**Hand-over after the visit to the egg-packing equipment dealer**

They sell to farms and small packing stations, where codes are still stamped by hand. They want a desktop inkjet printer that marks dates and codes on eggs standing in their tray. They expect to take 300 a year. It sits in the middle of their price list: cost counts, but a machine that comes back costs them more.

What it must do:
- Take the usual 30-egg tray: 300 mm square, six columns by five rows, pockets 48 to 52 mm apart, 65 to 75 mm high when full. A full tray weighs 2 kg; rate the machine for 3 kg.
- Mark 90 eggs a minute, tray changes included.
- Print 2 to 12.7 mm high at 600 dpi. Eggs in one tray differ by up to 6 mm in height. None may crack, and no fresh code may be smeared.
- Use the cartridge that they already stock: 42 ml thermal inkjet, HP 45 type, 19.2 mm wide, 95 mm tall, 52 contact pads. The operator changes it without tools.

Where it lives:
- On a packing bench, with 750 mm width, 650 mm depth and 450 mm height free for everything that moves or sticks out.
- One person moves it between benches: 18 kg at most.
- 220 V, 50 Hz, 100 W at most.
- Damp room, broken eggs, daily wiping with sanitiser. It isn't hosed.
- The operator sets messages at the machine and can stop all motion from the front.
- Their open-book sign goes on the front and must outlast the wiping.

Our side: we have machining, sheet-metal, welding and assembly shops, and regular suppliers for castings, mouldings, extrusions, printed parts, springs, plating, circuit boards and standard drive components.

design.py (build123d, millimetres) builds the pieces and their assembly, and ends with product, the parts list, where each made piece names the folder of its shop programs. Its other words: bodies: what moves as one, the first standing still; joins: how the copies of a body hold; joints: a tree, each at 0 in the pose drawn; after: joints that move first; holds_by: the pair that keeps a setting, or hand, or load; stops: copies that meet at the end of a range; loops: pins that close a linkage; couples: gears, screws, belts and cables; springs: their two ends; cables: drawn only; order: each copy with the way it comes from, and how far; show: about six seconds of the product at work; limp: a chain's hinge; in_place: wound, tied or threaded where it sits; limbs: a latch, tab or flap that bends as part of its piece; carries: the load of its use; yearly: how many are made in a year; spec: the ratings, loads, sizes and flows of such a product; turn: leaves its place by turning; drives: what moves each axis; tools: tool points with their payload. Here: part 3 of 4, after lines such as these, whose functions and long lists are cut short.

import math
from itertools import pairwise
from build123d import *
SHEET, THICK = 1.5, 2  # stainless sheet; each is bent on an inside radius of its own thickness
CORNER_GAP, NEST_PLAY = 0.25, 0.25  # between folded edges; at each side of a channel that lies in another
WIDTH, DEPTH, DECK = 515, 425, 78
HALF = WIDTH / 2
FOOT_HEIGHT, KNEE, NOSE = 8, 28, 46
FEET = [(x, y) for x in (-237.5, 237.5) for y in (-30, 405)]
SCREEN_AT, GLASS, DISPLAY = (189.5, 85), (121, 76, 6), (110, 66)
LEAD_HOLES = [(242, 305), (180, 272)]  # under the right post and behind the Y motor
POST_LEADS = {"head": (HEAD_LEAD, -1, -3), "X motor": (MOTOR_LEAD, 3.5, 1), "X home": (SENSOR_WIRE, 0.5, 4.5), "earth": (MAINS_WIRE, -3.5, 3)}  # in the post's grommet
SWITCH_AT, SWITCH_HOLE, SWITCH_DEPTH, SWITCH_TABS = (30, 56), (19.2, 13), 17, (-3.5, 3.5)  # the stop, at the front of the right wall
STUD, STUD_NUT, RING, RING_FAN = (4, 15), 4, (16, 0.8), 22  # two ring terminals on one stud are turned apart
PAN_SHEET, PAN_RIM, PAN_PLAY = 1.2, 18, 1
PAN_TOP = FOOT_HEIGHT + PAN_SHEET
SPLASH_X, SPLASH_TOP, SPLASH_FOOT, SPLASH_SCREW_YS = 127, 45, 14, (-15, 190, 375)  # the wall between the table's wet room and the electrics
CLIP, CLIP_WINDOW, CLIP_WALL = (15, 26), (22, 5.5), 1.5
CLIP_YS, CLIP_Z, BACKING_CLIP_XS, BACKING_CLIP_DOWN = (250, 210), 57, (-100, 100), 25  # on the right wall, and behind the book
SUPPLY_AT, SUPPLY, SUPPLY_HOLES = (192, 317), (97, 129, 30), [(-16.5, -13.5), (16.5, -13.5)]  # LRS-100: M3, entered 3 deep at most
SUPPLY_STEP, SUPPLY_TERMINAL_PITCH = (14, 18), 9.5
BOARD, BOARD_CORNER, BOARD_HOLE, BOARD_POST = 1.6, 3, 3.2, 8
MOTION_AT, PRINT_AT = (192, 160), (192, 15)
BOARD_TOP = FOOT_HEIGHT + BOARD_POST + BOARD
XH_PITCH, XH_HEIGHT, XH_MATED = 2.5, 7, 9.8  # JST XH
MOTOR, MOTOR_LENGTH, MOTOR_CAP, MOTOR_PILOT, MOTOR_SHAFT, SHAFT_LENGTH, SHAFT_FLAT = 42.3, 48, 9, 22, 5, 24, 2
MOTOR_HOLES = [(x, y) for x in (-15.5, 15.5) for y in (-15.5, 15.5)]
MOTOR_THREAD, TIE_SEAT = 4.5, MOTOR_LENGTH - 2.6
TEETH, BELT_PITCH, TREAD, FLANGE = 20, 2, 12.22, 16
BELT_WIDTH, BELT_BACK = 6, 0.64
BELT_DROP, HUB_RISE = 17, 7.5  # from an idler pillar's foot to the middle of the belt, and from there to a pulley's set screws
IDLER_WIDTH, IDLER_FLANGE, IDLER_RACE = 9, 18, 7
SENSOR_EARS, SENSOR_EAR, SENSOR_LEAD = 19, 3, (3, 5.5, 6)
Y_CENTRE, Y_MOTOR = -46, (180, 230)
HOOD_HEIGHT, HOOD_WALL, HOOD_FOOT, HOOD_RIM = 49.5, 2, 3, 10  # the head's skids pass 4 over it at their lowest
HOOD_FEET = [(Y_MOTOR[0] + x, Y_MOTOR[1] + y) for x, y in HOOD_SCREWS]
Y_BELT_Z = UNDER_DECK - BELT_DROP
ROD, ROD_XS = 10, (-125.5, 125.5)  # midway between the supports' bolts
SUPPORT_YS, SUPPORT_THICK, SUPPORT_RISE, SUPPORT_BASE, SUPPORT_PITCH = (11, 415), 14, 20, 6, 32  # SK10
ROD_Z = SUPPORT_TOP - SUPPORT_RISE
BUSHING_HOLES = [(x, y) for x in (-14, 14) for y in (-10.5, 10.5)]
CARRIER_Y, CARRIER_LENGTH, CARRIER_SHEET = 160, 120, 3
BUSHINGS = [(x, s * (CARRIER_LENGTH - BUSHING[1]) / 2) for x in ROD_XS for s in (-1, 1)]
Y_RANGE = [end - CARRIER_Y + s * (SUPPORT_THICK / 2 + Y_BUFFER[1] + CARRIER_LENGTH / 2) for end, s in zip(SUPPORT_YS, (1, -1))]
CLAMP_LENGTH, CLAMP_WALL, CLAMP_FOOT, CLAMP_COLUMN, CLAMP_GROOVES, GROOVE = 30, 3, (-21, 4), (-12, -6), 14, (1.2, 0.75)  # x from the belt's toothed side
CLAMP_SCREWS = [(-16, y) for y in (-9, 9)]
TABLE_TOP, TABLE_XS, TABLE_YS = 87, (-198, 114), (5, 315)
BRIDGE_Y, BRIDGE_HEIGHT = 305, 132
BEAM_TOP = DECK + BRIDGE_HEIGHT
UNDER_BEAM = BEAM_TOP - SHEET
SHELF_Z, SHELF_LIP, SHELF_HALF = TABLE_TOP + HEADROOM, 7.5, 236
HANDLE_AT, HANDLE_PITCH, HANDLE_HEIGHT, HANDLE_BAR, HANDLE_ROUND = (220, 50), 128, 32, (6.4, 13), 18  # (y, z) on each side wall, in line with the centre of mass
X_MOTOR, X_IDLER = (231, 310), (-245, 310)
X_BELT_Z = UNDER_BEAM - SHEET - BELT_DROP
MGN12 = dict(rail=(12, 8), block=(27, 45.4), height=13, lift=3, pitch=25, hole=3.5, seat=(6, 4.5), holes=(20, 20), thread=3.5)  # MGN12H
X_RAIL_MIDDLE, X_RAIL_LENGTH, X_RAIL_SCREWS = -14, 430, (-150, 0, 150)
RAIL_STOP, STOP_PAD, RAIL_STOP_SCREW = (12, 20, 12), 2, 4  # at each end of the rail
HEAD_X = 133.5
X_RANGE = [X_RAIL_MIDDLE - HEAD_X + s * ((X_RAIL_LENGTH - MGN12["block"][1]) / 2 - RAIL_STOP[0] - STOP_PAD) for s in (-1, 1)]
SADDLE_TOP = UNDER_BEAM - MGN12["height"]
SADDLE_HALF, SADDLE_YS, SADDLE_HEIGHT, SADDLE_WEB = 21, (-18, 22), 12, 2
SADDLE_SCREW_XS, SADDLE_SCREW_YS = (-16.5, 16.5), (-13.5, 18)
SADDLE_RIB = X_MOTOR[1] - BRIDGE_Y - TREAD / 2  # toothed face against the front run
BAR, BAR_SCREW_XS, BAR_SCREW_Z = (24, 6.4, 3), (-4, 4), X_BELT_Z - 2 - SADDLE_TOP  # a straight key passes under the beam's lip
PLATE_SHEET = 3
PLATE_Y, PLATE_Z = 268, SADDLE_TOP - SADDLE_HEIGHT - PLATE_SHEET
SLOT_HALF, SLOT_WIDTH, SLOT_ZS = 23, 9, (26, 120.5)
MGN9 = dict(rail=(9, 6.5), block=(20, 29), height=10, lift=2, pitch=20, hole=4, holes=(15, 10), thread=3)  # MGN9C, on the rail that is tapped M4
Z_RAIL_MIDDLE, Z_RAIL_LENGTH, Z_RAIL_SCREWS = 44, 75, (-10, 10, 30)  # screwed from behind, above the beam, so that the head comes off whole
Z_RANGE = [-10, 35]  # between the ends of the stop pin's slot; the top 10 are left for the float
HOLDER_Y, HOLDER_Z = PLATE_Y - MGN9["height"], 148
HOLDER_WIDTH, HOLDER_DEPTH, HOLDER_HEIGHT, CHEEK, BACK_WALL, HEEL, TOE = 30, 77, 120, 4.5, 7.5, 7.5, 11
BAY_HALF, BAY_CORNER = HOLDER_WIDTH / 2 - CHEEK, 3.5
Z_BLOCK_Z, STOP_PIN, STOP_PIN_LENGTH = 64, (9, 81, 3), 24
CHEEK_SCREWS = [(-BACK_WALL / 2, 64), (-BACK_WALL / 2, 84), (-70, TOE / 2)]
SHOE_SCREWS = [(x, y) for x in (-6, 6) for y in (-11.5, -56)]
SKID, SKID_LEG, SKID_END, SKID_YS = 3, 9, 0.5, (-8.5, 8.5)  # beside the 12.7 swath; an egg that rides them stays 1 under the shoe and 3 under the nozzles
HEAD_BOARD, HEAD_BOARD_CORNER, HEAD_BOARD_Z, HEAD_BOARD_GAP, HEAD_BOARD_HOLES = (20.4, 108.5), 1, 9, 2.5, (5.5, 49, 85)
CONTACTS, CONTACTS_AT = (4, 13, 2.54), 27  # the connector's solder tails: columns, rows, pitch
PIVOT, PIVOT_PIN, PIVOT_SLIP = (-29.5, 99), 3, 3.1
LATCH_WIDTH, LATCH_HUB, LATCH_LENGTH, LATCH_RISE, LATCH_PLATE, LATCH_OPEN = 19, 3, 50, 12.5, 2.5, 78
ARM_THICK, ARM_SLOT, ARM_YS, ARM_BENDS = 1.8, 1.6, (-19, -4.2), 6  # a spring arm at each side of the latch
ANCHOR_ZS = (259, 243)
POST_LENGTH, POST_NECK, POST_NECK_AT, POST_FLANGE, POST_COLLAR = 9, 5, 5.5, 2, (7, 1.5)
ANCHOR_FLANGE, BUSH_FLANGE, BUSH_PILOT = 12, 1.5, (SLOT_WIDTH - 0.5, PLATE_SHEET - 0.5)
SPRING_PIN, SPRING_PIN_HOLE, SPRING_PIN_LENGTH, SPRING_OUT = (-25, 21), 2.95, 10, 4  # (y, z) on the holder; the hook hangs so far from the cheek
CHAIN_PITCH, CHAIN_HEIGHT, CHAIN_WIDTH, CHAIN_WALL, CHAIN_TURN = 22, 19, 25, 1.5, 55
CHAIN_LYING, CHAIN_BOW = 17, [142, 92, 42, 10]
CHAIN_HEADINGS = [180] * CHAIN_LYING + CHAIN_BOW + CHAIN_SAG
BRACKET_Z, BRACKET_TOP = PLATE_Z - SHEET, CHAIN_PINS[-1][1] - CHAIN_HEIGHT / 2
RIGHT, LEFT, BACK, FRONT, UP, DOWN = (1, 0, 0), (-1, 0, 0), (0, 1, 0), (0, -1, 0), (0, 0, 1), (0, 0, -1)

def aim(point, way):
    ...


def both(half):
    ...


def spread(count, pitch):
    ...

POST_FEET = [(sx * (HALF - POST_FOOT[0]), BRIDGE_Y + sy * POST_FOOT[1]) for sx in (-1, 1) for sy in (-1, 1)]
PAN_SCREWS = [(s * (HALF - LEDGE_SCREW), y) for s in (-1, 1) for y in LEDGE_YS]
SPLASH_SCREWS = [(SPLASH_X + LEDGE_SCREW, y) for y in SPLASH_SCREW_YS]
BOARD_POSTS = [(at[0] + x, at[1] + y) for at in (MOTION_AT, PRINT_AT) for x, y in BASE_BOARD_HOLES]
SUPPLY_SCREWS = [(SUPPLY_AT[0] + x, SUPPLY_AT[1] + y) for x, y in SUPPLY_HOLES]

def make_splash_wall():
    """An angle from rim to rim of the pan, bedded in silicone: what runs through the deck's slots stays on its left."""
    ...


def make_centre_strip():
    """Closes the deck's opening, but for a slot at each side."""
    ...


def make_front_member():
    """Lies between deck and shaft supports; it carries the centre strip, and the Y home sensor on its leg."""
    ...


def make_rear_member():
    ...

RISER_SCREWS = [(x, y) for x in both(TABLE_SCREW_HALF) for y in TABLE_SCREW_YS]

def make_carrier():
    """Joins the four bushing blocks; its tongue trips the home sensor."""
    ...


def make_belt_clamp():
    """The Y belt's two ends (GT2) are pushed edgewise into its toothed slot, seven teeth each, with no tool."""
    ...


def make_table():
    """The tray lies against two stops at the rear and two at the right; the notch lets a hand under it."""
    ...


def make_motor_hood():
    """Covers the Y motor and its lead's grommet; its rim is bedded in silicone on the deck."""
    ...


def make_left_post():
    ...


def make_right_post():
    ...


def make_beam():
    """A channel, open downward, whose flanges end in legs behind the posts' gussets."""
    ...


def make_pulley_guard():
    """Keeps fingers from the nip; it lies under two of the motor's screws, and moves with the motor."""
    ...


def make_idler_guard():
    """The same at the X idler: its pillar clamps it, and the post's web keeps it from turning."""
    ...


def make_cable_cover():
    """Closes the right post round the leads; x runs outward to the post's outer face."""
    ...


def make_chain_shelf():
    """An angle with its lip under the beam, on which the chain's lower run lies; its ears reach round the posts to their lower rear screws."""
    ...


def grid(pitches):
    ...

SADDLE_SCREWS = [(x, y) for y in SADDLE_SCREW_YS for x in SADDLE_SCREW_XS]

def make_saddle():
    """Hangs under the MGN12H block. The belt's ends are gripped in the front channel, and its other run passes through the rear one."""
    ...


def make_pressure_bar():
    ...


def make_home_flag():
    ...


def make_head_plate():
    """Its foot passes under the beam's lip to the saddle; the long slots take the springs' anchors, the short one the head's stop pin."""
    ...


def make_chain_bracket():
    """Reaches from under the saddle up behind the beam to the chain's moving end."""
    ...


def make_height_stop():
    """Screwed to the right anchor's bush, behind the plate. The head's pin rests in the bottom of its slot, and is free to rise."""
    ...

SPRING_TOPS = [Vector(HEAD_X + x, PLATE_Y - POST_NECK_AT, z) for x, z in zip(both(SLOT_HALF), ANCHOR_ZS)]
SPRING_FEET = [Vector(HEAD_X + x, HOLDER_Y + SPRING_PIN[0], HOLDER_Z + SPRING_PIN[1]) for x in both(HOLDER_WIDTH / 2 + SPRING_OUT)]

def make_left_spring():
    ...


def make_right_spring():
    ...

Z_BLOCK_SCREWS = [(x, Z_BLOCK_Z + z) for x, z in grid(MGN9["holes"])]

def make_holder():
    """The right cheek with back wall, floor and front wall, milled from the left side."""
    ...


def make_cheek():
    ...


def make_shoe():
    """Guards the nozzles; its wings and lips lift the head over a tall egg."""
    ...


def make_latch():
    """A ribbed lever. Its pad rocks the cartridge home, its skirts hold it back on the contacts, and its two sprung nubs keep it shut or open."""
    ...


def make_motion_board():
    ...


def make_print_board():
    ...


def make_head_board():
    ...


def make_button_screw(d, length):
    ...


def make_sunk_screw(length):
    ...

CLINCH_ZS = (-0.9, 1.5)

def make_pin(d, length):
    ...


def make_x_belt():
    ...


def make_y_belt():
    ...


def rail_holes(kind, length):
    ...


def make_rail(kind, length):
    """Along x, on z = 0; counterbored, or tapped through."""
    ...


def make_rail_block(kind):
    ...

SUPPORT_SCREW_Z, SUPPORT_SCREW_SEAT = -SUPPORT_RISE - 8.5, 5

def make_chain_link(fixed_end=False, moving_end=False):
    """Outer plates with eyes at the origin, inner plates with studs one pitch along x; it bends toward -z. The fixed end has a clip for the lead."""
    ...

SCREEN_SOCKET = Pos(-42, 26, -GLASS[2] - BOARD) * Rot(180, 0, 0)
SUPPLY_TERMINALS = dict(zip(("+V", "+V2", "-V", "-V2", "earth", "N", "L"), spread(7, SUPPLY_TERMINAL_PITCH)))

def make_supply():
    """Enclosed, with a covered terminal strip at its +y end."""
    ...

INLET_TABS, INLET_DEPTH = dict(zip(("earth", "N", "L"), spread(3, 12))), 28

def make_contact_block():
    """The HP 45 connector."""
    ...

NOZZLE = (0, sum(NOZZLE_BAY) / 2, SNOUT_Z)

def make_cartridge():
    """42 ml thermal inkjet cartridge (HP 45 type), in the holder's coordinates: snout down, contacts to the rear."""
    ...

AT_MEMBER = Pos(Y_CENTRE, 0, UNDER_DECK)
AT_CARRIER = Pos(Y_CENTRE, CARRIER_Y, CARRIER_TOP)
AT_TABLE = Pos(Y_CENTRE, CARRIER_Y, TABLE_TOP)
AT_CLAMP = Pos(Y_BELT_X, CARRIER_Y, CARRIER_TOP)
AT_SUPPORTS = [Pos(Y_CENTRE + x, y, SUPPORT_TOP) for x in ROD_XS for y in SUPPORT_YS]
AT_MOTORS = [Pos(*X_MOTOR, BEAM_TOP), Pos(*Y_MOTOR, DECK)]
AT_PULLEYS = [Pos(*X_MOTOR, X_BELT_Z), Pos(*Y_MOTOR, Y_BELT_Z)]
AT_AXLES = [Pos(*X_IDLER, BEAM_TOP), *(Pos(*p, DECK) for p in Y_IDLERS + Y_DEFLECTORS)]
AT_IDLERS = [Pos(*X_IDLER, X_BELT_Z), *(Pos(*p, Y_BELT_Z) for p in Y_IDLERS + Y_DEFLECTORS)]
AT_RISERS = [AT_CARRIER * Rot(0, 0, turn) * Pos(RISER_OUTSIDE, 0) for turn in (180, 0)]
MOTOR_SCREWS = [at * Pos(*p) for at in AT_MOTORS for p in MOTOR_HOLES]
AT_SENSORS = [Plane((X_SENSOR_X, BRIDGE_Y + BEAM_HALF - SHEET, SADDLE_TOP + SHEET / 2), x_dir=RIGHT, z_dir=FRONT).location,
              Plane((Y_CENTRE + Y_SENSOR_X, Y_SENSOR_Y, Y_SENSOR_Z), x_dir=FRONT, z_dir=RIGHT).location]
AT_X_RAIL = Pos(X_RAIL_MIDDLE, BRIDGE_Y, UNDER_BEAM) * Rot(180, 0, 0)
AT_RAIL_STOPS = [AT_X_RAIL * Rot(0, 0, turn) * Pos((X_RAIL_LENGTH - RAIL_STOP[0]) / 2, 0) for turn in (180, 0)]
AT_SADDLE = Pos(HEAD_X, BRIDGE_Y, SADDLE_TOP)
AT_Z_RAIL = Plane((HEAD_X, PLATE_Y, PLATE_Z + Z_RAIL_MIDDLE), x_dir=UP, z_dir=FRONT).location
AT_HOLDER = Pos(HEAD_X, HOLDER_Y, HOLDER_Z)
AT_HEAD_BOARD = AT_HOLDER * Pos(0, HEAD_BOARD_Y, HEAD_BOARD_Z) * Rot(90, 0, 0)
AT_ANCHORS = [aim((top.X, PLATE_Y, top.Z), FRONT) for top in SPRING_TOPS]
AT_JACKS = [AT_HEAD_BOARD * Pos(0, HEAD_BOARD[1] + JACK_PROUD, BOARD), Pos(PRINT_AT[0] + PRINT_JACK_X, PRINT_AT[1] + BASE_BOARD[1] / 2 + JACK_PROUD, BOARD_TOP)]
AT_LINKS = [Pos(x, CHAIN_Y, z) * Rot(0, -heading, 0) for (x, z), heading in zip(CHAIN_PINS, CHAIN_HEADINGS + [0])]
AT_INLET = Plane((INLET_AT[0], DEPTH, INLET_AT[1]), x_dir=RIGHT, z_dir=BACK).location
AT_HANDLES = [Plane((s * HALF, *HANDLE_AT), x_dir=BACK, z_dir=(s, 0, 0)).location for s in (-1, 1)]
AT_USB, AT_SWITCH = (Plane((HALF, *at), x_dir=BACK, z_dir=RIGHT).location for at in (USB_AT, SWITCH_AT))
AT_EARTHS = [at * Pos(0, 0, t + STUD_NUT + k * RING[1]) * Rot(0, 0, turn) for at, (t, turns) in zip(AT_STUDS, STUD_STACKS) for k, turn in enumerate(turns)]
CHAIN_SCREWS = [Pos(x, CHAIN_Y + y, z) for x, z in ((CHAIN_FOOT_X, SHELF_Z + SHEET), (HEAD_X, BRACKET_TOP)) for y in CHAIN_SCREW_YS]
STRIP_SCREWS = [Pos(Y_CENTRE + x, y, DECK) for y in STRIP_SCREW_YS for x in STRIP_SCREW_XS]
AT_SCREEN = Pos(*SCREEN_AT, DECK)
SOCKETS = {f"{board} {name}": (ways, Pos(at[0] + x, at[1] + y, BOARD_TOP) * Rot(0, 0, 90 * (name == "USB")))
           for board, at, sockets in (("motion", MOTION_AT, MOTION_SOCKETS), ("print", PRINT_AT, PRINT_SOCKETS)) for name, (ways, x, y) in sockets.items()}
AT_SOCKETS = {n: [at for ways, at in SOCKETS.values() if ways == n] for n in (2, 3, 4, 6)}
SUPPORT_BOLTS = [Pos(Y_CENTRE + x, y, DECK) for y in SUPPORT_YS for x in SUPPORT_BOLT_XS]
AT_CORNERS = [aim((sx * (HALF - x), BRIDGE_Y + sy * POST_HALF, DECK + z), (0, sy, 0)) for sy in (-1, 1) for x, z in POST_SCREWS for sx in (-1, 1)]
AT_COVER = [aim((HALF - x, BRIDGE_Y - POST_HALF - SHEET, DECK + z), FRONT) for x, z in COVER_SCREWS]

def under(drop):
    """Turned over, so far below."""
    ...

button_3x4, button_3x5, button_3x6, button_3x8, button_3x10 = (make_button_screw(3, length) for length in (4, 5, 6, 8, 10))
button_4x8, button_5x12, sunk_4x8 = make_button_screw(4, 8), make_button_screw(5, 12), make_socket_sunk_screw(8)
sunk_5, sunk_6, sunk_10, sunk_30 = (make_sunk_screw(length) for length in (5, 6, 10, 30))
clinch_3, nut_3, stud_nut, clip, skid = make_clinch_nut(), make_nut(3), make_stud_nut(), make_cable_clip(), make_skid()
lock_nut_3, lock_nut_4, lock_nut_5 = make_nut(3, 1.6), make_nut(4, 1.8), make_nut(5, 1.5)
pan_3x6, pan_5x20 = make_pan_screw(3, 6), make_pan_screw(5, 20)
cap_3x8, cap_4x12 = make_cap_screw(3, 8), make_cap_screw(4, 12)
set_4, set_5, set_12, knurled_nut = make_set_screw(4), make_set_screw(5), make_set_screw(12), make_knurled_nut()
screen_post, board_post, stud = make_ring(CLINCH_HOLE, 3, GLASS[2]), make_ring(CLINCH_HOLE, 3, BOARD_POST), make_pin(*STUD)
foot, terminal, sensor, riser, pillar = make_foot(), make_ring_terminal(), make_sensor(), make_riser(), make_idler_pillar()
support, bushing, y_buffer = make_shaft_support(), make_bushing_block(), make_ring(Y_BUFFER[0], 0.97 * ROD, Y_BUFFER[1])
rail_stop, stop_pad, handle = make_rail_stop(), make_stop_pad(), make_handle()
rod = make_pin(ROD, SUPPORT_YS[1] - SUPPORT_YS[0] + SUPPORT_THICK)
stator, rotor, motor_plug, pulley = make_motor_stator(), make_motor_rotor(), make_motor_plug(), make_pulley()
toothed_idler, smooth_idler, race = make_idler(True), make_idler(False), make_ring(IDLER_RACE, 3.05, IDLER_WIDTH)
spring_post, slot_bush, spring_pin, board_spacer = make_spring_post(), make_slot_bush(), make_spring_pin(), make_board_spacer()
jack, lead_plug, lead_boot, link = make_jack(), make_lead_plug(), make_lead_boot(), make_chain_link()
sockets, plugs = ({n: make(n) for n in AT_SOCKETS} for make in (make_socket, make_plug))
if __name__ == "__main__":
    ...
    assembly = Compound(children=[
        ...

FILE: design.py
        *[Pos(*p, FOOT_HEIGHT) * under(0) * button_3x6 for p in PAN_SCREWS],  # Pan screw
        Pos(SPLASH_X, 0, PAN_TOP) * make_splash_wall(),  # Splash wall-1
        *[Pos(*p, PAN_TOP + PAN_SHEET) * clinch_3 for p in SPLASH_SCREWS],  # Splash wall nut
        *[Pos(*p, FOOT_HEIGHT) * under(0) * button_3x6 for p in SPLASH_SCREWS],  # Splash wall screw
        *[Pos(*p, FOOT_HEIGHT) * foot for p in FEET],  # Foot
        *[Pos(*p, PAN_TOP) * clinch_3 for p in FEET],  # Foot nut
        *[Pos(*p, FOOT_HEIGHT) * under(3) * button_3x6 for p in FEET],  # Foot screw
        Pos(*SUPPLY_AT, PAN_TOP) * make_supply(),  # Supply-1
        *[Pos(*p, FOOT_HEIGHT) * under(0) * button_3x4 for p in SUPPLY_SCREWS],  # Supply screw
        *[Pos(*p, FOOT_HEIGHT) * board_post for p in BOARD_POSTS],  # Board standoff
        Pos(*MOTION_AT, BOARD_TOP - BOARD) * make_motion_board(),  # Motion board-1
        Pos(*PRINT_AT, BOARD_TOP - BOARD) * make_print_board(),  # Print board-1
        *[Pos(*p, BOARD_TOP) * button_3x6 for p in BOARD_POSTS],  # Board screw
        *[at * sockets[2] for at in AT_SOCKETS[2]],  # Two-way socket
        *[at * sockets[3] for at in AT_SOCKETS[3]],  # Three-way socket
        *[at * sockets[4] for at in AT_SOCKETS[4]],  # Four-way socket
        *[at * sockets[6] for at in AT_SOCKETS[6]],  # Six-way socket
        *[at * plugs[2] for at in AT_SOCKETS[2]],  # Two-way plug
        *[at * plugs[3] for at in AT_SOCKETS[3]],  # Three-way plug
        *[at * plugs[4] for at in AT_SOCKETS[4]],  # Four-way plug
        *[at * plugs[6] for at in AT_SOCKETS[6]],  # Six-way plug
        AT_SCREEN * SCREEN_SOCKET * plugs[4],  # Screen plug-1
        AT_MEMBER * make_front_member(),  # Front member-1
        AT_MEMBER * make_rear_member(),  # Rear member-1
        Pos(Y_CENTRE, 0, DECK) * make_centre_strip(),  # Centre strip-1
        *[at * under(SHEET + THICK) * clinch_3 for at in STRIP_SCREWS],  # Member nut
        *[at * sunk_6 for at in STRIP_SCREWS],  # Strip screw
        *[at * support for at in AT_SUPPORTS],  # Shaft support
        *[at * aim((SUPPORT_SCREW_SEAT, 0, SUPPORT_SCREW_Z), RIGHT) * cap_4x12 for at in AT_SUPPORTS],  # Support clamp screw
        *[at * pan_5x20 for at in SUPPORT_BOLTS],  # Support bolt
        *[at * under(SHEET + THICK + SUPPORT_BASE) * lock_nut_5 for at in SUPPORT_BOLTS],  # Support nut
        *[aim((Y_CENTRE + x, SUPPORT_YS[0] - SUPPORT_THICK / 2, ROD_Z), BACK) * rod for x in ROD_XS],  # Guide rod
        *[aim((Y_CENTRE + x, y + s * SUPPORT_THICK / 2, ROD_Z), (0, s, 0)) * y_buffer for x in ROD_XS for y, s in zip(SUPPORT_YS, (1, -1))],  # Y buffer
        AT_CARRIER * make_carrier(),  # Carrier-1
        *[AT_CARRIER * Pos(*p) * bushing for p in BUSHINGS],  # Bushing block
        *[AT_CARRIER * Pos(*p) * Pos(*q) * under(CARRIER_SHEET) * button_5x12 for p in BUSHINGS for q in BUSHING_HOLES],  # Bushing screw
        *[at * riser for at in AT_RISERS],  # Riser
        *[AT_CARRIER * Pos(*p, THICK) * clinch_3 for p in RISER_SCREWS],  # Riser nut
        *[AT_CARRIER * Pos(*p) * under(CARRIER_SHEET) * button_3x8 for p in RISER_SCREWS],  # Riser screw
        AT_CLAMP * make_belt_clamp(),  # Belt clamp-1
        *[AT_CLAMP * Pos(*p) * under(CARRIER_SHEET) * clinch_3 for p in CLAMP_SCREWS],  # Clamp nut
        *[AT_CLAMP * Pos(*p, CLAMP_FOOT[1]) * button_3x10 for p in CLAMP_SCREWS],  # Clamp screw
        AT_TABLE * make_table(),  # Table-1
        *[AT_TABLE * Pos(*p) * under(SHEET + THICK) * clinch_3 for p in RISER_SCREWS],  # Table nut
        *[AT_TABLE * Pos(*p) * sunk_6 for p in RISER_SCREWS],  # Table screw
        *[at * stator for at in AT_MOTORS],  # Motor stator
        *[at * rotor for at in AT_MOTORS],  # Motor rotor
        *[at * motor_plug for at in AT_MOTORS],  # Motor plug
        *[at * under(SHEET) * button_3x5 for at in MOTOR_SCREWS[2:]],  # Motor screw
        Pos(*Y_MOTOR, DECK) * make_motor_hood(),  # Motor hood-1
        *[Pos(*p, DECK) * under(SHEET) * clinch_3 for p in HOOD_FEET],  # Hood nut
        *[Pos(*p, DECK + HOOD_FOOT) * button_3x6 for p in HOOD_FEET],  # Hood screw
        Pos(*X_MOTOR, UNDER_BEAM) * make_pulley_guard(),  # Pulley guard-1
        *[at * under(2 * SHEET) * button_3x6 for at in MOTOR_SCREWS[:2]],  # Guard screw
        Pos(*X_IDLER, UNDER_BEAM) * make_idler_guard(),  # Idler guard-1
        *[at * pulley for at in AT_PULLEYS],  # Pulley
        *[at * Pos(0, 0, HUB_RISE) * aim(Vector(way) * (r + 5), way) * set_5 for at in AT_PULLEYS for way, r in ((RIGHT, SHAFT_FLAT), (BACK, MOTOR_SHAFT / 2))],  # Pulley screw
        *[at * sunk_30 for at in AT_AXLES],  # Idler axle
        *[at * under(-BELT_DROP) * pillar for at in AT_IDLERS],  # Idler pillar
        *[at * under(-IDLER_WIDTH / 2) * race for at in AT_IDLERS[:3]],  # Toothed idler bearing
        *[at * toothed_idler for at in AT_IDLERS[:3]],  # Toothed idler
        *[at * under(-IDLER_WIDTH / 2) * race for at in AT_IDLERS[3:]],  # Smooth idler bearing
        *[at * smooth_idler for at in AT_IDLERS[3:]],  # Smooth idler
        *[at * under(IDLER_WIDTH / 2) * lock_nut_3 for at in AT_IDLERS],  # Idler nut
        Pos(0, 0, X_BELT_Z) * make_x_belt(),  # X belt-1
        Pos(0, 0, Y_BELT_Z) * make_y_belt(),  # Y belt-1
        *[at * sensor for at in AT_SENSORS],  # Home sensor
        *[at * Pos(x, 0) * under(t) * button_3x8 for at, t in zip(AT_SENSORS, (SHEET, THICK)) for x in both(SENSOR_EARS / 2)],  # Sensor screw
        *[at * Pos(x, 0, SENSOR_EAR) * Rot(0, 0, 30) * nut_3 for at in AT_SENSORS for x in both(SENSOR_EARS / 2)],  # Sensor nut
        Pos(-HALF, BRIDGE_Y, DECK) * make_left_post(),  # Left post-1
        Pos(HALF, BRIDGE_Y, DECK) * Rot(0, 0, 180) * make_right_post(),  # Right post-1
        *[Pos(*p, DECK + THICK) * pan_3x6 for p in POST_FEET],  # Post foot screw
        Pos(0, BRIDGE_Y, BEAM_TOP) * make_beam(),  # Beam-1
        *[at * under(THICK + NEST_PLAY + SHEET) * clinch_3 for at in AT_CORNERS],  # Beam nut
        *[at * sunk_6 for at in AT_CORNERS[:6]],  # Post screw
        Pos(HALF, BRIDGE_Y + NEST_PLAY, DECK) * make_cable_cover(),  # Cable cover-1
        *[at * under(SHEET + THICK) * clinch_3 for at in AT_COVER],  # Post nut
        *[at * sunk_6 for at in AT_COVER],  # Cover screw
        Pos(0, BRIDGE_Y, SHELF_Z) * make_chain_shelf(),  # Chain shelf-1
        *[at * Pos(0, 0, SHEET) * button_3x8 for at in AT_CORNERS[6:]],  # Shelf screw
        *[at * handle for at in AT_HANDLES],  # Handle
        *[at * Pos(x, 0) * under(SHEET) * button_4x8 for at in AT_HANDLES for x in both(HANDLE_PITCH / 2)],  # Handle screw
        AT_X_RAIL * make_rail(MGN12, X_RAIL_LENGTH),  # X rail-1
        *[AT_X_RAIL * Pos(x, 0, MGN12["rail"][1] - MGN12["seat"][1]) * cap_3x8 for x in X_RAIL_SCREWS],  # X rail screw
        *[AT_X_RAIL * Pos(x, 0) * under(SHEET) * nut_3 for x in X_RAIL_SCREWS],  # X rail nut
        *[at * rail_stop for at in AT_RAIL_STOPS],  # Rail stop
        *[at * stop_pad for at in AT_RAIL_STOPS],  # Stop pad
        *[at * Pos(RAIL_STOP[0] / 2 - RAIL_STOP_SCREW, 0, RAIL_STOP[2]) * set_4 for at in AT_RAIL_STOPS],  # Rail stop screw
        AT_X_RAIL * Pos(HEAD_X - X_RAIL_MIDDLE, 0) * make_rail_block(MGN12),  # X block-1
        AT_SADDLE * make_saddle(),  # Saddle-1
        *[AT_SADDLE * Pos(*p) * under(SADDLE_WEB) * sunk_5 for p in grid(MGN12["holes"])],  # Saddle screw
        AT_SADDLE * Pos(0, SADDLE_RIB - BELT_BACK, X_BELT_Z - SADDLE_TOP) * Rot(90, 0, 0) * make_pressure_bar(),  # Pressure bar-1
        *[AT_SADDLE * aim((x, SADDLE_RIB - BELT_BACK - BAR[2] - 12, BAR_SCREW_Z), FRONT) * set_12 for x in BAR_SCREW_XS],  # Bar screw
        AT_SADDLE * Pos(0, SADDLE_SCREW_YS[1]) * make_home_flag(),  # Home flag-1
        *[AT_SADDLE * Pos(*p, SHEET) * button_3x6 for p in SADDLE_SCREWS[2:]],  # Flag screw
        Pos(HEAD_X, PLATE_Y, PLATE_Z) * make_head_plate(),  # Head plate-1
        *[AT_SADDLE * Pos(*p) * under(SADDLE_HEIGHT + PLATE_SHEET + t) * button_3x10 for p, t in zip(SADDLE_SCREWS, (0, 0, SHEET, SHEET))],  # Plate screw
        Pos(HEAD_X, BRIDGE_Y, BRACKET_Z) * make_chain_bracket(),  # Chain bracket-1
        AT_LINKS[0] * make_chain_link(fixed_end=True),  # Chain foot-1
        *[at * link for at in AT_LINKS[1:-1]],  # Chain link
        AT_LINKS[-1] * make_chain_link(moving_end=True),  # Chain head-1
        *[at * under(SHEET) * clinch_3 for at in CHAIN_SCREWS],  # Chain nut
        *[at * Pos(0, 0, CHAIN_WALL) * button_3x5 for at in CHAIN_SCREWS],  # Chain screw
        AT_Z_RAIL * make_rail(MGN9, Z_RAIL_LENGTH),  # Z rail-1
        *[AT_Z_RAIL * Pos(z, 0) * under(PLATE_SHEET) * sunk_4x8 for z in Z_RAIL_SCREWS],  # Z rail screw
        AT_Z_RAIL * Pos(HOLDER_Z + Z_BLOCK_Z - PLATE_Z - Z_RAIL_MIDDLE, 0) * make_rail_block(MGN9),  # Z block-1
        AT_HOLDER * make_holder(),  # Holder-1
        *[AT_HOLDER * aim((x, -BACK_WALL, z), FRONT) * sunk_10 for x, z in Z_BLOCK_SCREWS],  # Holder screw
        AT_HOLDER * aim((STOP_PIN[0], -BACK_WALL, STOP_PIN[1]), BACK) * make_pin(STOP_PIN[2], STOP_PIN_LENGTH),  # Stop pin-1
        AT_HOLDER * Pos(-BAY_HALF, 0) * make_cheek(),  # Cheek-1
        *[AT_HOLDER * aim((-HOLDER_WIDTH / 2, *p), LEFT) * sunk_10 for p in CHEEK_SCREWS],  # Cheek screw
        *[AT_HOLDER * aim((s * HOLDER_WIDTH / 2, *SPRING_PIN), (s, 0, 0)) * spring_pin for s in (-1, 1)],  # Spring pin
        AT_HOLDER * make_shoe(),  # Shoe-1
        *[AT_HOLDER * Pos(0, NOZZLE[1] + y) * skid for y in SKID_YS],  # Skid
        *[AT_HOLDER * Pos(*p) * under(SHEET) * sunk_6 for p in SHOE_SCREWS],  # Shoe screw
        AT_HEAD_BOARD * make_head_board(),  # Head board-1
        *[AT_HEAD_BOARD * Pos(0, y) * under(0) * board_spacer for y in HEAD_BOARD_HOLES],  # Board spacer
        *[AT_HEAD_BOARD * Pos(0, y, BOARD) * button_3x10 for y in HEAD_BOARD_HOLES],  # Head board screw
        AT_HEAD_BOARD * Pos(0, CONTACTS_AT, BOARD) * make_contact_block(),  # Contact block-1
        *[at * jack for at in AT_JACKS],  # Jack
        *[at * lead_plug for at in AT_JACKS],  # Lead plug
        *[at * lead_boot for at in AT_JACKS],  # Lead boot

        AT_HOLDER * make_cartridge(),  # Cartridge-1
        AT_HOLDER * Pos(0, *PIVOT) * make_latch(),  # Latch-1
        AT_HOLDER * aim((-HOLDER_WIDTH / 2, *PIVOT), RIGHT) * make_pin(PIVOT_PIN, HOLDER_WIDTH),  # Latch pin-1
        *[at * Pos(0, 0, -PLATE_SHEET) * slot_bush for at in AT_ANCHORS],  # Slot bush
        Pos(SPRING_TOPS[1].X, PLATE_Y + PLATE_SHEET + BUSH_FLANGE, ANCHOR_ZS[1]) * Rot(90, 0, 0) * make_height_stop(),  # Height stop-1
        AT_ANCHORS[0] * under(PLATE_SHEET + BUSH_FLANGE) * make_button_screw(3, 20),  # Left anchor screw-1
        AT_ANCHORS[1] * under(2 * PLATE_SHEET + BUSH_FLANGE) * make_sunk_screw(20),  # Right anchor screw-1
        *[at * spring_post for at in AT_ANCHORS],  # Spring post
        *[at * Pos(0, 0, POST_LENGTH) * knurled_nut for at in AT_ANCHORS],  # Knurled nut
        aim(SPRING_FEET[0], SPRING_TOPS[0] - SPRING_FEET[0]) * make_left_spring(),  # Left spring-1
        aim(SPRING_FEET[1], SPRING_TOPS[1] - SPRING_FEET[1]) * make_right_spring(),  # Right spring-1
    ])


# ---------------------------------------------------------------- product
def some(piece, *numbers):
    """The names of a piece's copies: 1 to n, or first to last."""
    first, last = (1, *numbers)[-2:]
    return [f"{piece}-{k}" for k in range(first, last + 1)]


def put(copies, way, travel=40):
    return {"put": [copies] if isinstance(copies, str) else copies, "from": list(way), "travel": travel}


def group(name, first, *steps):
    return {"group": name, "steps": [{"put": [first] if isinstance(first, str) else first}, *steps]}


def made(folder, material="stainless steel 304", finish="stainless steel"):
    return {"folder": folder, "material": material, "finish": finish}


def bought(name, material, finish, grams=None, threads=()):
    return {"bought": name, "material": material, "finish": finish, **({"grams": grams} if grams else {}), **({"threads": list(threads)} if threads else {})}


def standard(name, finish="stainless steel"):
    return {"bought": name, "finish": finish}


def thread(d, start, way, length, male=False):
    return {"male": male, "d": d, "pitch": {3: 0.5, 4: 0.7, 5: 0.8}[d], "from": list(start), "to": list(Vector(start) + Vector(way) * length)}


def sunk(length):
    return bought(f"ISO 7046 M3x{length} countersunk screw, A2", "stainless steel 304", "stainless steel", threads=[thread(3, (0, 0, -1.3), DOWN, length - 1.3, True)])


def hard_clinch(name, d, zs, male=False):
    """Ordinary clinch parts are no harder than 304 sheet."""
    return bought(f"self-clinching {name}, hardened, for stainless sheet to 92 HRB", "stainless steel 420", "stainless steel",
                  threads=[thread(d, (0, 0, zs[0]), UP, zs[1] - zs[0], male)])


def block_threads(kind):
    return [thread(3, (v, u, kind["height"]), DOWN, kind["thread"]) for u, v in grid(kind["holes"])]


def point(place, *local):
    return list((place * Pos(*local)).position)


def heading_of(place, way):
    return list((place * Pos(*way)).position - place.position)


def end(body, place, local, way):
    """A point of a lead on a placed piece, and the way that the lead runs there."""
    return [body, point(place, *local), heading_of(place, way)]


def plug_top(name, way=DOWN):
    return end("frame", AT_SCREEN * SCREEN_SOCKET if name == "screen" else SOCKETS[name][1], (0, -0.5, XH_MATED), way)


def ring_end(n, way):
    return end("frame", AT_EARTHS[n - 1], (RING[0], 0, 2), way)


def terminal_end(name, way):
    return ["frame", [SUPPLY_AT[0] + SUPPLY_TERMINALS[name], SUPPLY_AT[1] + SUPPLY[1] / 2 - SUPPLY_STEP[0] / 2, PAN_TOP + SUPPLY_STEP[1]], list(way)]


def inlet_tab(name):
    return end("frame", AT_INLET, (INLET_TABS[name], 0, -INLET_DEPTH), DOWN)


def clipped(name):
    """A lead's place in the two clips on the right wall."""
    return [(HALF - SHEET - CLIP_WALL - CLIP_WINDOW[1] / 2, y, CLIP_Z + CLIPPED[name], FRONT) for y in CLIP_YS]


def through_post(name, way=DOWN):
    _, x, y = POST_LEADS[name]
    return [(POST_HOLE[0] + x, POST_HOLE[1] + y, DECK + z, way) for z in (3, -4)[::-way[2]]]


def power_plug(x):
    return end("frame", SOCKETS["motion power"][1], (x, -0.5, XH_MATED), DOWN)


def switch_tab(n, way):
    return end("frame", AT_SWITCH, (SWITCH_TABS[n], 0, -SWITCH_DEPTH), way)


def mains_bight(name):
    x = SUPPLY_AT[0] + SUPPLY_TERMINALS[name]
    return (x, 342, 66, FRONT), (x, 332, 56, DOWN), (x, 342, 46, BACK), (x, 362, 46, BACK)


def lead(d, finish, *through):
    """Points given as (x, y, z, way) lie on the frame."""
    return {"d": d, "finish": finish, "through": [p if isinstance(p[0], str) else ["frame", list(p[:3]), list(Vector(p[3]).normalized())] for p in through]}


# The links that leave the shelf when the carriage travels each turn on their pin; those that never leave it count as frame
LINKS = ["Chain foot-1", *some("Chain link", len(CHAIN_HEADINGS) - 1), "Chain head-1"]
FREE_LINKS = range(CHAIN_LYING - 1, len(CHAIN_HEADINGS))
LINK_BODIES = ["frame"] * FREE_LINKS[0] + [f"link {k}" for k in FREE_LINKS] + ["carriage"]


def chain_turn(headings, k):
    return headings[k - 1] - headings[k]


def carriage_at(links):
    """The carriage's place when so many more links lie on the shelf, and the turn of each pin outside the bow."""
    headings = ([180] * links + CHAIN_HEADINGS)[:len(CHAIN_HEADINGS)]
    bow = range(CHAIN_LYING + links + 1, CHAIN_LYING + links + 4)
    return {"X": -2 * CHAIN_PITCH * links, **{f"pin {k}": chain_turn(headings, k) - chain_turn(CHAIN_HEADINGS, k) for k in FREE_LINKS if k not in bow}}


def sweep_head(start, stop, tall_egg=None):
    way = 1 if stop > start else -1
    return [{"move": {**carriage_at(links), "Z": SETTING + EGG_LIFT * (links == tall_egg)}, "seconds": 2 * CHAIN_PITCH / X_SPEED, "steady": True}
            for links in range(start + way, stop + way, way)]


def next_row(row):
    return {"move": {"Y": EGG_ROWS[row]}, "seconds": 0.4}


def head_set(height):
    return dict.fromkeys(("left anchor", "right anchor", "Z"), height)


X_SPEED, Y_SPEED, DEGREES_PER_MM = 300, 150, 360 / (TEETH * BELT_PITCH)
TRAY, ROW_PITCH, SETTING, EGG_LIFT = 300, 52, 11, 6  # eggs that stand 68 high pass 4 under the nozzles at this setting; one of 75 lifts the head
EGG_ROWS = [HOLDER_Y + NOZZLE[1] - (TABLE_YS[1] - SHEET - TRAY / 2) + y for y in spread(5, ROW_PITCH)]
STEPPER = "stepper motor NEMA 17, 42 x 48, 1.8 deg, 1.5 A, 0.45 N m"
CHAIN = "cable chain 15 x 18, pitch 22, with end links and a strain-relief clip"
END_STOP = "clamp-on end stop for an MGN12 rail, with a rubber pad"
PATCH_LEAD = "high-flex shielded RJ45 patch lead, 24 AWG, 2 m"
Z_GUIDE = f"stainless linear guide MGN9C, tapped rail {Z_RAIL_LENGTH}"
BRIGHT, BLACK, WHITE = "aluminium", "black plastic", "white plastic"
IDLERS = [*some("Toothed idler", 3), *some("Smooth idler", 2)]
IDLER_RACES = [*some("Toothed idler bearing", 3), *some("Smooth idler bearing", 2)]
IDLER_NAMES = ["X idler", "front idler", "rear idler", "front deflector", "rear deflector"]
ANCHOR_PIECES = ["Slot bush", "Spring post", "Knurled nut"]
WAYS = {2: "Two-way", 3: "Three-way", 4: "Four-way", 6: "Six-way"}
SOCKET_COPIES = {name: f"{WAYS[ways]} socket-{AT_SOCKETS[ways].index(at) + 1}" for name, (ways, at) in SOCKETS.items()}
MOTION_COPIES, PRINT_COPIES = ([copy for name, copy in SOCKET_COPIES.items() if name.startswith(board)] for board in ("motion", "print"))
SOCKET_HOSTS = [(MOTION_COPIES, "Motion board-1"), (PRINT_COPIES, "Print board-1")]
GROMMETS = ["Post grommet-1", "Motor grommet-1", "Stylus grommet-1"]
POST_HOLE, MOTOR_HOLE = LEAD_HOLES
CLIPPED = {"Y motor": 9, "X home": 5.5, "X motor": 2, "head": -2.6, "+V": -6.5, "-V": -9}  # above the clips' middle
ARMS = {"left arm": -1, "right arm": 1}


def plugs_of(copies):
    return [copy.replace("socket", "plug") for copy in copies]


def motor_steps(name, n):
    """Motor n gets its pulley on the bench."""
    return group(name, [f"Motor stator-{n}", f"Motor rotor-{n}"], put(f"Pulley-{n}", DOWN),
                 put(f"Pulley screw-{2 * n - 1}", RIGHT, 10), put(f"Pulley screw-{2 * n}", BACK, 10), put(f"Motor plug-{n}", BACK, 10))


def idler_steps(first, last, *guards):
    return [put(some("Idler axle", first, last), UP), *(put(guard, DOWN) for guard in guards), put(some("Idler pillar", first, last), DOWN),
            *(put([IDLERS[k], IDLER_RACES[k]], DOWN) for k in range(first - 1, last)), put(some("Idler nut", first, last), DOWN)]


product = {
    "name": "Desktop egg coding printer",
    "yearly": 300,
    "pieces": {
        "Shell": made("shell"),
        "Pan": made("pan", "galvanised steel DX51D", "zinc steel"),
        "Splash wall": made("splash_wall", "galvanised steel DX51D", "zinc steel"),
        "Book backing": made("book_backing", "acrylic", WHITE),
        "Overlay": made("overlay", "PET", "#a9b8e0 plastic"),
        "Centre strip": made("centre_strip"),
        "Front member": made("front_member"),
        "Rear member": made("rear_member"),
        "Carrier": made("carrier", "aluminium 5052-H32", BRIGHT),
        "Belt clamp": made("belt_clamp", "PA12", WHITE),
        "Riser": made("riser"),
        "Table": made("table"),
        "Idler pillar": made("idler_pillar", "aluminium 6061-T6", BRIGHT),
        "Pulley guard": made("pulley_guard"),
        "Idler guard": made("idler_guard"),
        "Motor hood": made("motor_hood", "PA12", WHITE),
        "Left post": made("left_post"),
        "Right post": made("right_post"),
        "Beam": made("beam"),
        "Cable cover": made("cable_cover"),
        "Chain shelf": made("chain_shelf"),
        "Saddle": made("saddle", "aluminium 6061-T6", BRIGHT),
        "Pressure bar": made("pressure_bar", "aluminium 5052-H32", BRIGHT),
        "Home flag": made("home_flag"),
        "Head plate": made("head_plate"),
        "Chain bracket": made("chain_bracket"),
        "Spring post": made("spring_post", "brass C360", "brass"),
        "Slot bush": made("slot_bush", "brass C360", "brass"),
        "Height stop": made("height_stop"),
        "Left spring": made("left_spring"),
        "Right spring": made("right_spring"),
        "Holder": made("holder", "aluminium 6061-T6", BRIGHT),
        "Cheek": made("cheek", "aluminium 6061-T6", BRIGHT),
        "Shoe": made("shoe"),
        "Skid": made("skid"),
        "Latch": made("latch", "PA12", "#4f9a94 plastic"),
        "Motion board": made("motion_board", "FR4", "green plastic"),
        "Print board": made("print_board", "FR4", "green plastic"),
        "Head board": made("head_board", "FR4", "green plastic"),
        "Motor stator": bought(STEPPER, "steel", "black paint", 340, [thread(3, (*p, 0), UP, MOTOR_THREAD) for p in MOTOR_HOLES]),
        "Motor rotor": bought(STEPPER, "steel", "steel", 11),
        "Motor plug": bought("JST PHR-6 plug", "PA6", WHITE),
        "Pulley": bought("GT2 pulley, 20 teeth, bore 5", "aluminium", BRIGHT,
                         threads=[thread(3, Vector(way) * MOTOR_SHAFT / 2 + (0, 0, HUB_RISE), way, (FLANGE - MOTOR_SHAFT) / 2) for way in (RIGHT, BACK)]),
        "Toothed idler": bought("GT2 idler, 20 teeth, on ball bearings, bore 3", "aluminium", BRIGHT),
        "Toothed idler bearing": bought("GT2 idler, 20 teeth, on ball bearings, bore 3", "steel", "steel"),
        "Smooth idler": bought("GT2 idler, smooth, on ball bearings, bore 3", "aluminium", BRIGHT),
        "Smooth idler bearing": bought("GT2 idler, smooth, on ball bearings, bore 3", "steel", "steel"),
        "X belt": bought("GT2 timing belt, 6 wide, glass cord, open, 992 long", "rubber CR", "black rubber"),
        "Y belt": bought("GT2 timing belt, 6 wide, glass cord, open, 892 long", "rubber CR", "black rubber"),
        "X rail": bought(f"stainless linear guide MGN12H, rail {X_RAIL_LENGTH}", "stainless steel 420", "stainless steel"),
        "X block": bought(f"stainless linear guide MGN12H, rail {X_RAIL_LENGTH}", "stainless steel 420", "stainless steel", 54, block_threads(MGN12)),
        "Z rail": bought(Z_GUIDE, "stainless steel 420", "stainless steel", threads=[thread(4, (x, 0, 0), UP, MGN9["rail"][1]) for x in rail_holes(MGN9, Z_RAIL_LENGTH)]),
        "Z block": bought(Z_GUIDE, "stainless steel 420", "stainless steel", 16, block_threads(MGN9)),
        "Rail stop": bought(END_STOP, "aluminium", BRIGHT, threads=[thread(3, (RAIL_STOP[0] / 2 - RAIL_STOP_SCREW, 0, RAIL_STOP[2]), DOWN, RAIL_STOP[2] - MGN12["rail"][1])]),
        "Stop pad": bought(END_STOP, "rubber NBR", "black rubber"),
        "Y buffer": bought("rubber buffer ring 18 x 10, for a 10 mm shaft", "rubber NBR", "black rubber"),
        "Guide rod": bought("hardened and ground linear shaft 10 h6 x 418", "steel", "chrome"),
        "Shaft support": bought("shaft support SK10", "aluminium", BRIGHT, threads=[thread(4, (-0.6, 0, SUPPORT_SCREW_Z), LEFT, 8.4)]),
        "Bushing block": bought("linear ball bearing block SC10UU", "aluminium", BRIGHT, 92, [thread(5, (*p, 0), UP, 12) for p in BUSHING_HOLES]),
        "Chain foot": bought(CHAIN, "PA6", BLACK),
        "Chain link": bought(CHAIN, "PA6", BLACK),
        "Chain head": bought(CHAIN, "PA6", BLACK),
        "Handle": bought("oval bow handle, 128 centres, M4", "aluminium", "#e4e4e4 paint", threads=[thread(4, (x, 0, 0), UP, 9) for x in both(HANDLE_PITCH / 2)]),
        "Foot": bought("screw-on rubber foot 15 x 8, with a steel washer moulded in", "rubber", "black rubber"),
        "Post grommet": bought("split membrane grommet for an 18 hole, four leads", "rubber", "black rubber"),
        **{name: bought("membrane grommet for an 18 hole", "rubber", "black rubber") for name in ("Motor grommet", "Stylus grommet")},
        "Stylus": bought("stylus for resistive screens", "ABS", BLACK),
        "Screen": bought("5 inch serial touch screen module 800 x 480, 5 V 1.5 W", "glass", "#4a4d52 plastic", 120),
        "Supply": bought("enclosed power supply LRS-100-24, 230 V to 24 V 4.5 A, covered terminals", "aluminium", BRIGHT, 340,
                         [thread(3, (*p, 0), UP, 4) for p in SUPPLY_HOLES]),
        "Mains inlet": bought("snap-in IEC C14 inlet with rocker switch and T2A fuse, 250 V", "PA6", BLACK, 28),
        "Stop switch": bought("snap-in rocker switch 21 x 15, red, 10 A at 24 V DC", "PA6", "red plastic"),
        "Cable clip": bought("self-adhesive flat cable clip, for a bundle of 22 x 5.5", "PA6", WHITE),
        "USB socket": bought("snap-in USB-A panel socket with lead", "ABS", BLACK),
        "Ring terminal": bought("insulated ring terminal M4", "copper", "tin"),
        "Home sensor": bought("slotted photo sensor, 5 V, NPN, with lead", "PC", BLACK),
        **{f"{word} socket": bought(f"JST XH header B{n}B-XH-A, 3 A", "PA6", WHITE) for n, word in WAYS.items()},
        **{f"{word} plug": bought(f"JST XH plug XHP-{n}, 3 A", "PA6", WHITE) for n, word in WAYS.items()},
        "Screen plug": bought("JST XH plug XHP-4, 3 A", "PA6", WHITE),
        "Jack": bought("shielded RJ45 board jack", "PA6", "tin"),
        "Lead plug": bought(PATCH_LEAD, "PC", "clear"),
        "Lead boot": bought(PATCH_LEAD, "PVC", "#f5d41e plastic"),
        "Contact block": bought("52-way spring contact connector for HP 45 cartridges, solder tails at 2.54, 0.5 N a pin at half of its 1.2 stroke", "PA6", BLACK),
        "Cartridge": bought("thermal inkjet cartridge, HP 45 type, 42 ml, 12.7 mm, 600 dpi", "PC", BLACK, 110),
        "Board spacer": bought("surface-mount spacer 3.3 x 6 x 2.5, tinned (WA-SMST)", "steel", "tin"),
        "Spring pin": bought("ISO 8746 round head grooved pin 3 x 10", "stainless steel 304", "stainless steel"),
        "Stop pin": bought(f"ISO 8734 hardened dowel pin {STOP_PIN[2]} x {STOP_PIN_LENGTH}", "bearing steel 100Cr6", "steel"),
        **{name: sunk(6) for name in ("Strip screw", "Table screw", "Post screw", "Cover screw", "Shoe screw")},
        # Every screw of the drives, the guides and the moving bodies that has no nylon-insert nut is set with medium thread locker
        **{name: sunk(10) for name in ("Cheek screw", "Holder screw")},
        "Saddle screw": sunk(5),
        "Right anchor screw": sunk(20),
        "Idler axle": sunk(30),
        "Supply screw": standard("ISO7380 M3x4"),
        **{name: standard("ISO7380 M3x5") for name in ("Motor screw", "Chain screw")},
        **{name: standard("ISO7380 M3x6") for name in ("Screen screw", "Board screw", "Foot screw", "Guard screw", "Flag screw", "Pan screw", "Splash wall screw", "Hood screw")},
        **{name: standard("ISO7380 M3x8") for name in ("Shelf screw", "Riser screw", "Sensor screw")},
        **{name: standard("ISO7380 M3x10") for name in ("Clamp screw", "Plate screw", "Head board screw")},
        **{f"{name} nut": standard("CLINCH M3") for name in ("Foot", "Splash wall", "Clamp")},
        **{f"{name} nut": hard_clinch("nut M3", 3, CLINCH_ZS) for name in ("Deck", "Hood", "Pan", "Beam", "Post", "Member", "Riser", "Table", "Chain")},
        "Handle screw": standard("ISO7380 M4x8"),
        "Left anchor screw": standard("ISO7380 M3x20"),
        "Bushing screw": standard("ISO7380 M5x12"),
        "Post foot screw": standard("ISO7045 M3x6"),
        "Support bolt": standard("ISO7045 M5x20"),
        "X rail screw": standard("ISO4762 M3x8"),
        "Z rail screw": standard("ISO10642 M4x8"),
        "Support clamp screw": standard("ISO4762 M4x12"),
        "Pulley screw": standard("ISO4026 M3x5", "blackened steel"),
        "Bar screw": standard("ISO4026 M3x12"),
        "Rail stop screw": standard("ISO4026 M3x4"),
        **{name: standard("ISO4032 M3") for name in ("X rail nut", "Sensor nut")},
        "Earth nut": standard("ISO10511 M4"),
        "Support nut": standard("ISO7040 M5"),
        "Idler nut": standard("ISO10511 M3"),
        "Knurled nut": standard("DIN466 M3"),
        "Stud nut": bought("nut M4 with a captive toothed washer, A2", "stainless steel 304", "stainless steel", threads=[thread(4, (0, 0, STUD_NUT), DOWN, 3.2)]),
        "Screen standoff": hard_clinch(f"standoff M3 x {GLASS[2]}", 3, (0, GLASS[2])),
        "Board standoff": standard(f"STANDOFF M3x{BOARD_POST}"),
        "Earth stud": hard_clinch("stud M{} x {}".format(*STUD), STUD[0], (THICK, STUD[1]), male=True),
        "Latch pin": standard("ISO2338 3x30"),
    },
    "bodies": {
        "frame": ["Shell-1"],
        "table": ["Table-1", "Carrier-1", "Belt clamp-1", *some("Bushing block", 4), *some("Bushing screw", 16), *some("Riser", 2), *some("Riser screw", 6),
                  *some("Riser nut", 6), *some("Clamp nut", 2), *some("Clamp screw", 2), *some("Table nut", 6), *some("Table screw", 6)],
        # The springs hang between the anchors and the head; they are listed with the carriage
        "carriage": ["X block-1", "Saddle-1", "Pressure bar-1", "Home flag-1", "Head plate-1", "Chain bracket-1", "Chain head-1", "Z rail-1", *some("Saddle screw", 4),
                     *some("Bar screw", 2), *some("Flag screw", 2), *some("Plate screw", 4), *some("Chain nut", 3, 4), *some("Chain screw", 3, 4), *some("Z rail screw", 3),
                     "Left spring-1", "Right spring-1"],
        "head": ["Z block-1", "Holder-1", "Cheek-1", "Shoe-1", "Stop pin-1", "Head board-1", "Contact block-1", "Jack-1", "Lead plug-1", "Lead boot-1", "Cartridge-1", "Latch pin-1",
                 *some("Holder screw", 4), *some("Cheek screw", 3), *some("Spring pin", 2), *some("Skid", 2), *some("Shoe screw", 4), *some("Board spacer", 3), *some("Head board screw", 3)],
        "latch": ["Latch-1"],
        "left anchor": [*(f"{piece}-1" for piece in ANCHOR_PIECES), "Left anchor screw-1"],
        "right anchor": [*(f"{piece}-2" for piece in ANCHOR_PIECES), "Right anchor screw-1", "Height stop-1"],
        **{f"{axis} rotor": [f"Motor rotor-{n}", f"Pulley-{n}", *some("Pulley screw", 2 * n - 1, 2 * n)] for n, axis in enumerate("XY", 1)},
        **{name: [wheel] for name, wheel in zip(IDLER_NAMES, IDLERS)},
        **{LINK_BODIES[k]: [LINKS[k]] for k in FREE_LINKS},
    },
    "joins": [
        *([copy, "Shell-1", "press"] for copy in (*some("Deck nut", 4), *some("Hood nut", 3), *some("Pan nut", 8), *some("Screen standoff", 4), *some("Earth stud", 2))),
        *([copy, "Pan-1", "press"] for copy in (*some("Foot nut", 4), *some("Board standoff", 8), "Earth stud-3")),
        *([copy, "Splash wall-1", "press"] for copy in some("Splash wall nut", 3)),
        *([copy, "Beam-1", "press"] for copy in some("Beam nut", 8)),
        *([copy, "Right post-1", "press"] for copy in (*some("Post nut", 2), "Earth stud-4")),
        *([copy, "Carrier-1", "press"] for copy in some("Clamp nut", 2)),
        *([f"{piece}-{k + 1}", f"Riser-{k // 3 + 1}", "press"] for piece in ("Riser nut", "Table nut") for k in range(6)),
        *([f"Member nut-{k + 1}", ("Front member-1", "Rear member-1")[k // 2], "press"] for k in range(4)),
        *([f"Chain nut-{k + 1}", ("Chain shelf-1", "Chain bracket-1")[k // 2], "press"] for k in range(4)),
        *([copy, "Shell-1", "snap"] for copy in (*GROMMETS, "Mains inlet-1", "USB socket-1", "Stop switch-1")),
        *([f"Cable clip-{k + 1}", ("Shell-1", "Book backing-1")[k // 2], "glue"] for k in range(4)),
        *([copy, "Shoe-1", "weld"] for copy in some("Skid", 2)),  # a TIG tack at each end
        ["Book backing-1", "Shell-1", "glue"], ["Overlay-1", "Shell-1", "glue"],
        *([f"Shaft support-{k + 1}", f"Guide rod-{k // 2 + 1}", "clamp"] for k in range(4)),
        *([f"Y buffer-{k + 1}", f"Guide rod-{k // 2 + 1}", "press"] for k in range(4)),
        *([copy, host, "solder"] for copies, host in SOCKET_HOSTS for copy in copies),
        *([copy, "Head board-1", "solder"] for copy in ("Jack-1", "Contact block-1", *some("Board spacer", 3))), ["Jack-2", "Print board-1", "solder"],
        ["Stop pin-1", "Holder-1", "press"], ["Latch pin-1", "Holder-1", "press"], ["Spring pin-1", "Cheek-1", "press"], ["Spring pin-2", "Holder-1", "press"],
        *([f"Motor plug-{n}", f"Motor stator-{n}", "press"] for n in (1, 2)),
        *([plug, socket, "press"] for plug, socket in zip(plugs_of(SOCKET_COPIES.values()), SOCKET_COPIES.values())),
        *([f"Lead plug-{n}", f"Jack-{n}", "press"] for n in (1, 2)),
        ["Screen plug-1", "Screen-1", "press"], ["Stylus-1", "Stylus grommet-1", "press"],
    ],
    "joints": [
        {"name": "Y", "type": "slide", "on": "frame", "moves": "table", "at": [Y_CENTRE, CARRIER_Y, ROD_Z], "axis": BACK, "range": Y_RANGE},
        {"name": "X", "type": "slide", "on": "frame", "moves": "carriage", "at": [HEAD_X, BRIDGE_Y, SADDLE_TOP], "axis": RIGHT, "range": X_RANGE},
        {"name": "Z", "type": "slide", "on": "carriage", "moves": "head", "at": point(AT_HOLDER, 0, 5, Z_BLOCK_Z), "axis": UP, "range": Z_RANGE,
         "after": {"right anchor": Z_RANGE[0]}},
        {"name": "latch", "type": "hinge", "on": "head", "moves": "latch", "at": point(AT_HOLDER, 0, *PIVOT), "axis": LEFT, "range": [0, LATCH_OPEN],
         "after": dict.fromkeys(ARMS, ARM_BENDS), "holds_by": ["Latch-1", "Cheek-1"]},
        # The right anchor sets the head's height, through the height stop; the left one sets how lightly the head lies on it.
        {"name": "left anchor", "type": "slide", "on": "carriage", "moves": "left anchor", "at": point(AT_ANCHORS[0], 0, 0, 0), "axis": UP,
         "range": [PLATE_Z + z - ANCHOR_ZS[0] for z in SLOT_ZS], "holds_by": ["Spring post-1", "Head plate-1"]},
        # Its range is that in which it carries the head; with the head down, it slides on idly to the bottom of its slot
        {"name": "right anchor", "type": "slide", "on": "carriage", "moves": "right anchor", "at": point(AT_ANCHORS[1], 0, 0, 0), "axis": UP,
         "range": Z_RANGE, "after": {"Z": Z_RANGE[1]}, "holds_by": ["Spring post-2", "Head plate-1"]},
        *({"name": f"{axis} rotor", "type": "hinge", "on": "frame", "moves": f"{axis} rotor", "at": point(at, 0, 0, 0), "axis": UP} for axis, at in zip("XY", AT_MOTORS)),
        *({"name": name, "type": "hinge", "on": "frame", "moves": name, "at": point(at, 0, 0, 0), "axis": UP} for name, at in zip(IDLER_NAMES, AT_IDLERS)),
        *({"name": f"pin {k}", "type": "hinge", "on": LINK_BODIES[k - 1], "moves": LINK_BODIES[k], "at": point(AT_LINKS[k], 0, 0, 0), "axis": BACK, "limp": True,
           "range": [turn - chain_turn(CHAIN_HEADINGS, k) for turn in (0, CHAIN_TURN)]} for k in FREE_LINKS),
    ],
    "loops": [{"between": LINK_BODIES[-2:], "at": point(AT_LINKS[-1], 0, 0, 0), "axis": BACK}],
    "stops": [
        *({"joint": "Y", "at": at, "between": [f"Bushing block-{n}", f"Y buffer-{n}"]} for n, at in enumerate(Y_RANGE, 1)),
        *({"joint": "X", "at": at, "between": ["X block-1", f"Stop pad-{n}"]} for n, at in enumerate(X_RANGE, 1)),
        *({"joint": "Z", "at": at, "between": ["Stop pin-1", "Head plate-1"]} for at in Z_RANGE),
        *({"joint": "right anchor", "at": at, "between": ["Height stop-1", "Stop pin-1"]} for at in Z_RANGE),
    ],
    "limbs": [{"name": name, "of": "Latch-1", "range": [0, ARM_BENDS], "axis": (0, 0, s), "at": point(AT_HOLDER * Pos(0, *PIVOT), s * (LATCH_WIDTH - ARM_THICK) / 2, ARM_YS[0], 0),
               "box": [[s * LATCH_WIDTH / 2 + x, y, z] for x, y, z in zip(both(ARM_THICK + 0.5), (ARM_YS[0] + 0.3, ARM_YS[1] + 0.5), both(10))]} for name, s in ARMS.items()],
    "couples": [
        {"follows": "X rotor", "drive": "X", "ratio": DEGREES_PER_MM, "between": ["Pulley-1", "Saddle-1"], "belt": "X belt-1"},
        {"follows": "Y rotor", "drive": "Y", "ratio": -DEGREES_PER_MM, "between": ["Pulley-2", "Belt clamp-1"], "belt": "Y belt-1"},
        {"follows": "X idler", "drive": "X rotor", "between": [IDLERS[0], "Pulley-1"], "belt": "X belt-1"},
        *({"follows": name, "drive": "Y rotor", "between": [wheel, "Pulley-2"], "belt": "Y belt-1", "crossed": "deflector" in name} for name, wheel in zip(IDLER_NAMES[1:], IDLERS[1:])),
    ],
    "springs": [{"copy": f"{hand.title()} spring-1", "from": [f"{hand} anchor", list(top)], "to": ["head", list(foot)]} for hand, top, foot in zip(("left", "right"), SPRING_TOPS, SPRING_FEET)],
    # Microstepped at a peak of 1.5 A, each motor holds 0.32 N m and gives 0.22 N m at speed, on a pitch radius of 6.37 mm.
    "drives": [{"joint": axis, "by": [f"Motor stator-{n}", f"Motor rotor-{n}"], "rated": 35, "peak": 50, "speed": speed, "brake": False}
               for n, axis, speed in ((1, "X", X_SPEED), (2, "Y", Y_SPEED))],
    "tools": [{"on": "Table-1", "at": point(AT_TABLE, 0, 0, 0), "payload_kg": 3}, {"on": "Cartridge-1", "at": point(AT_HOLDER, *NOZZLE), "payload_kg": 0}],
    "carries": [{"on": ["Table-1"], "newtons": 30}],
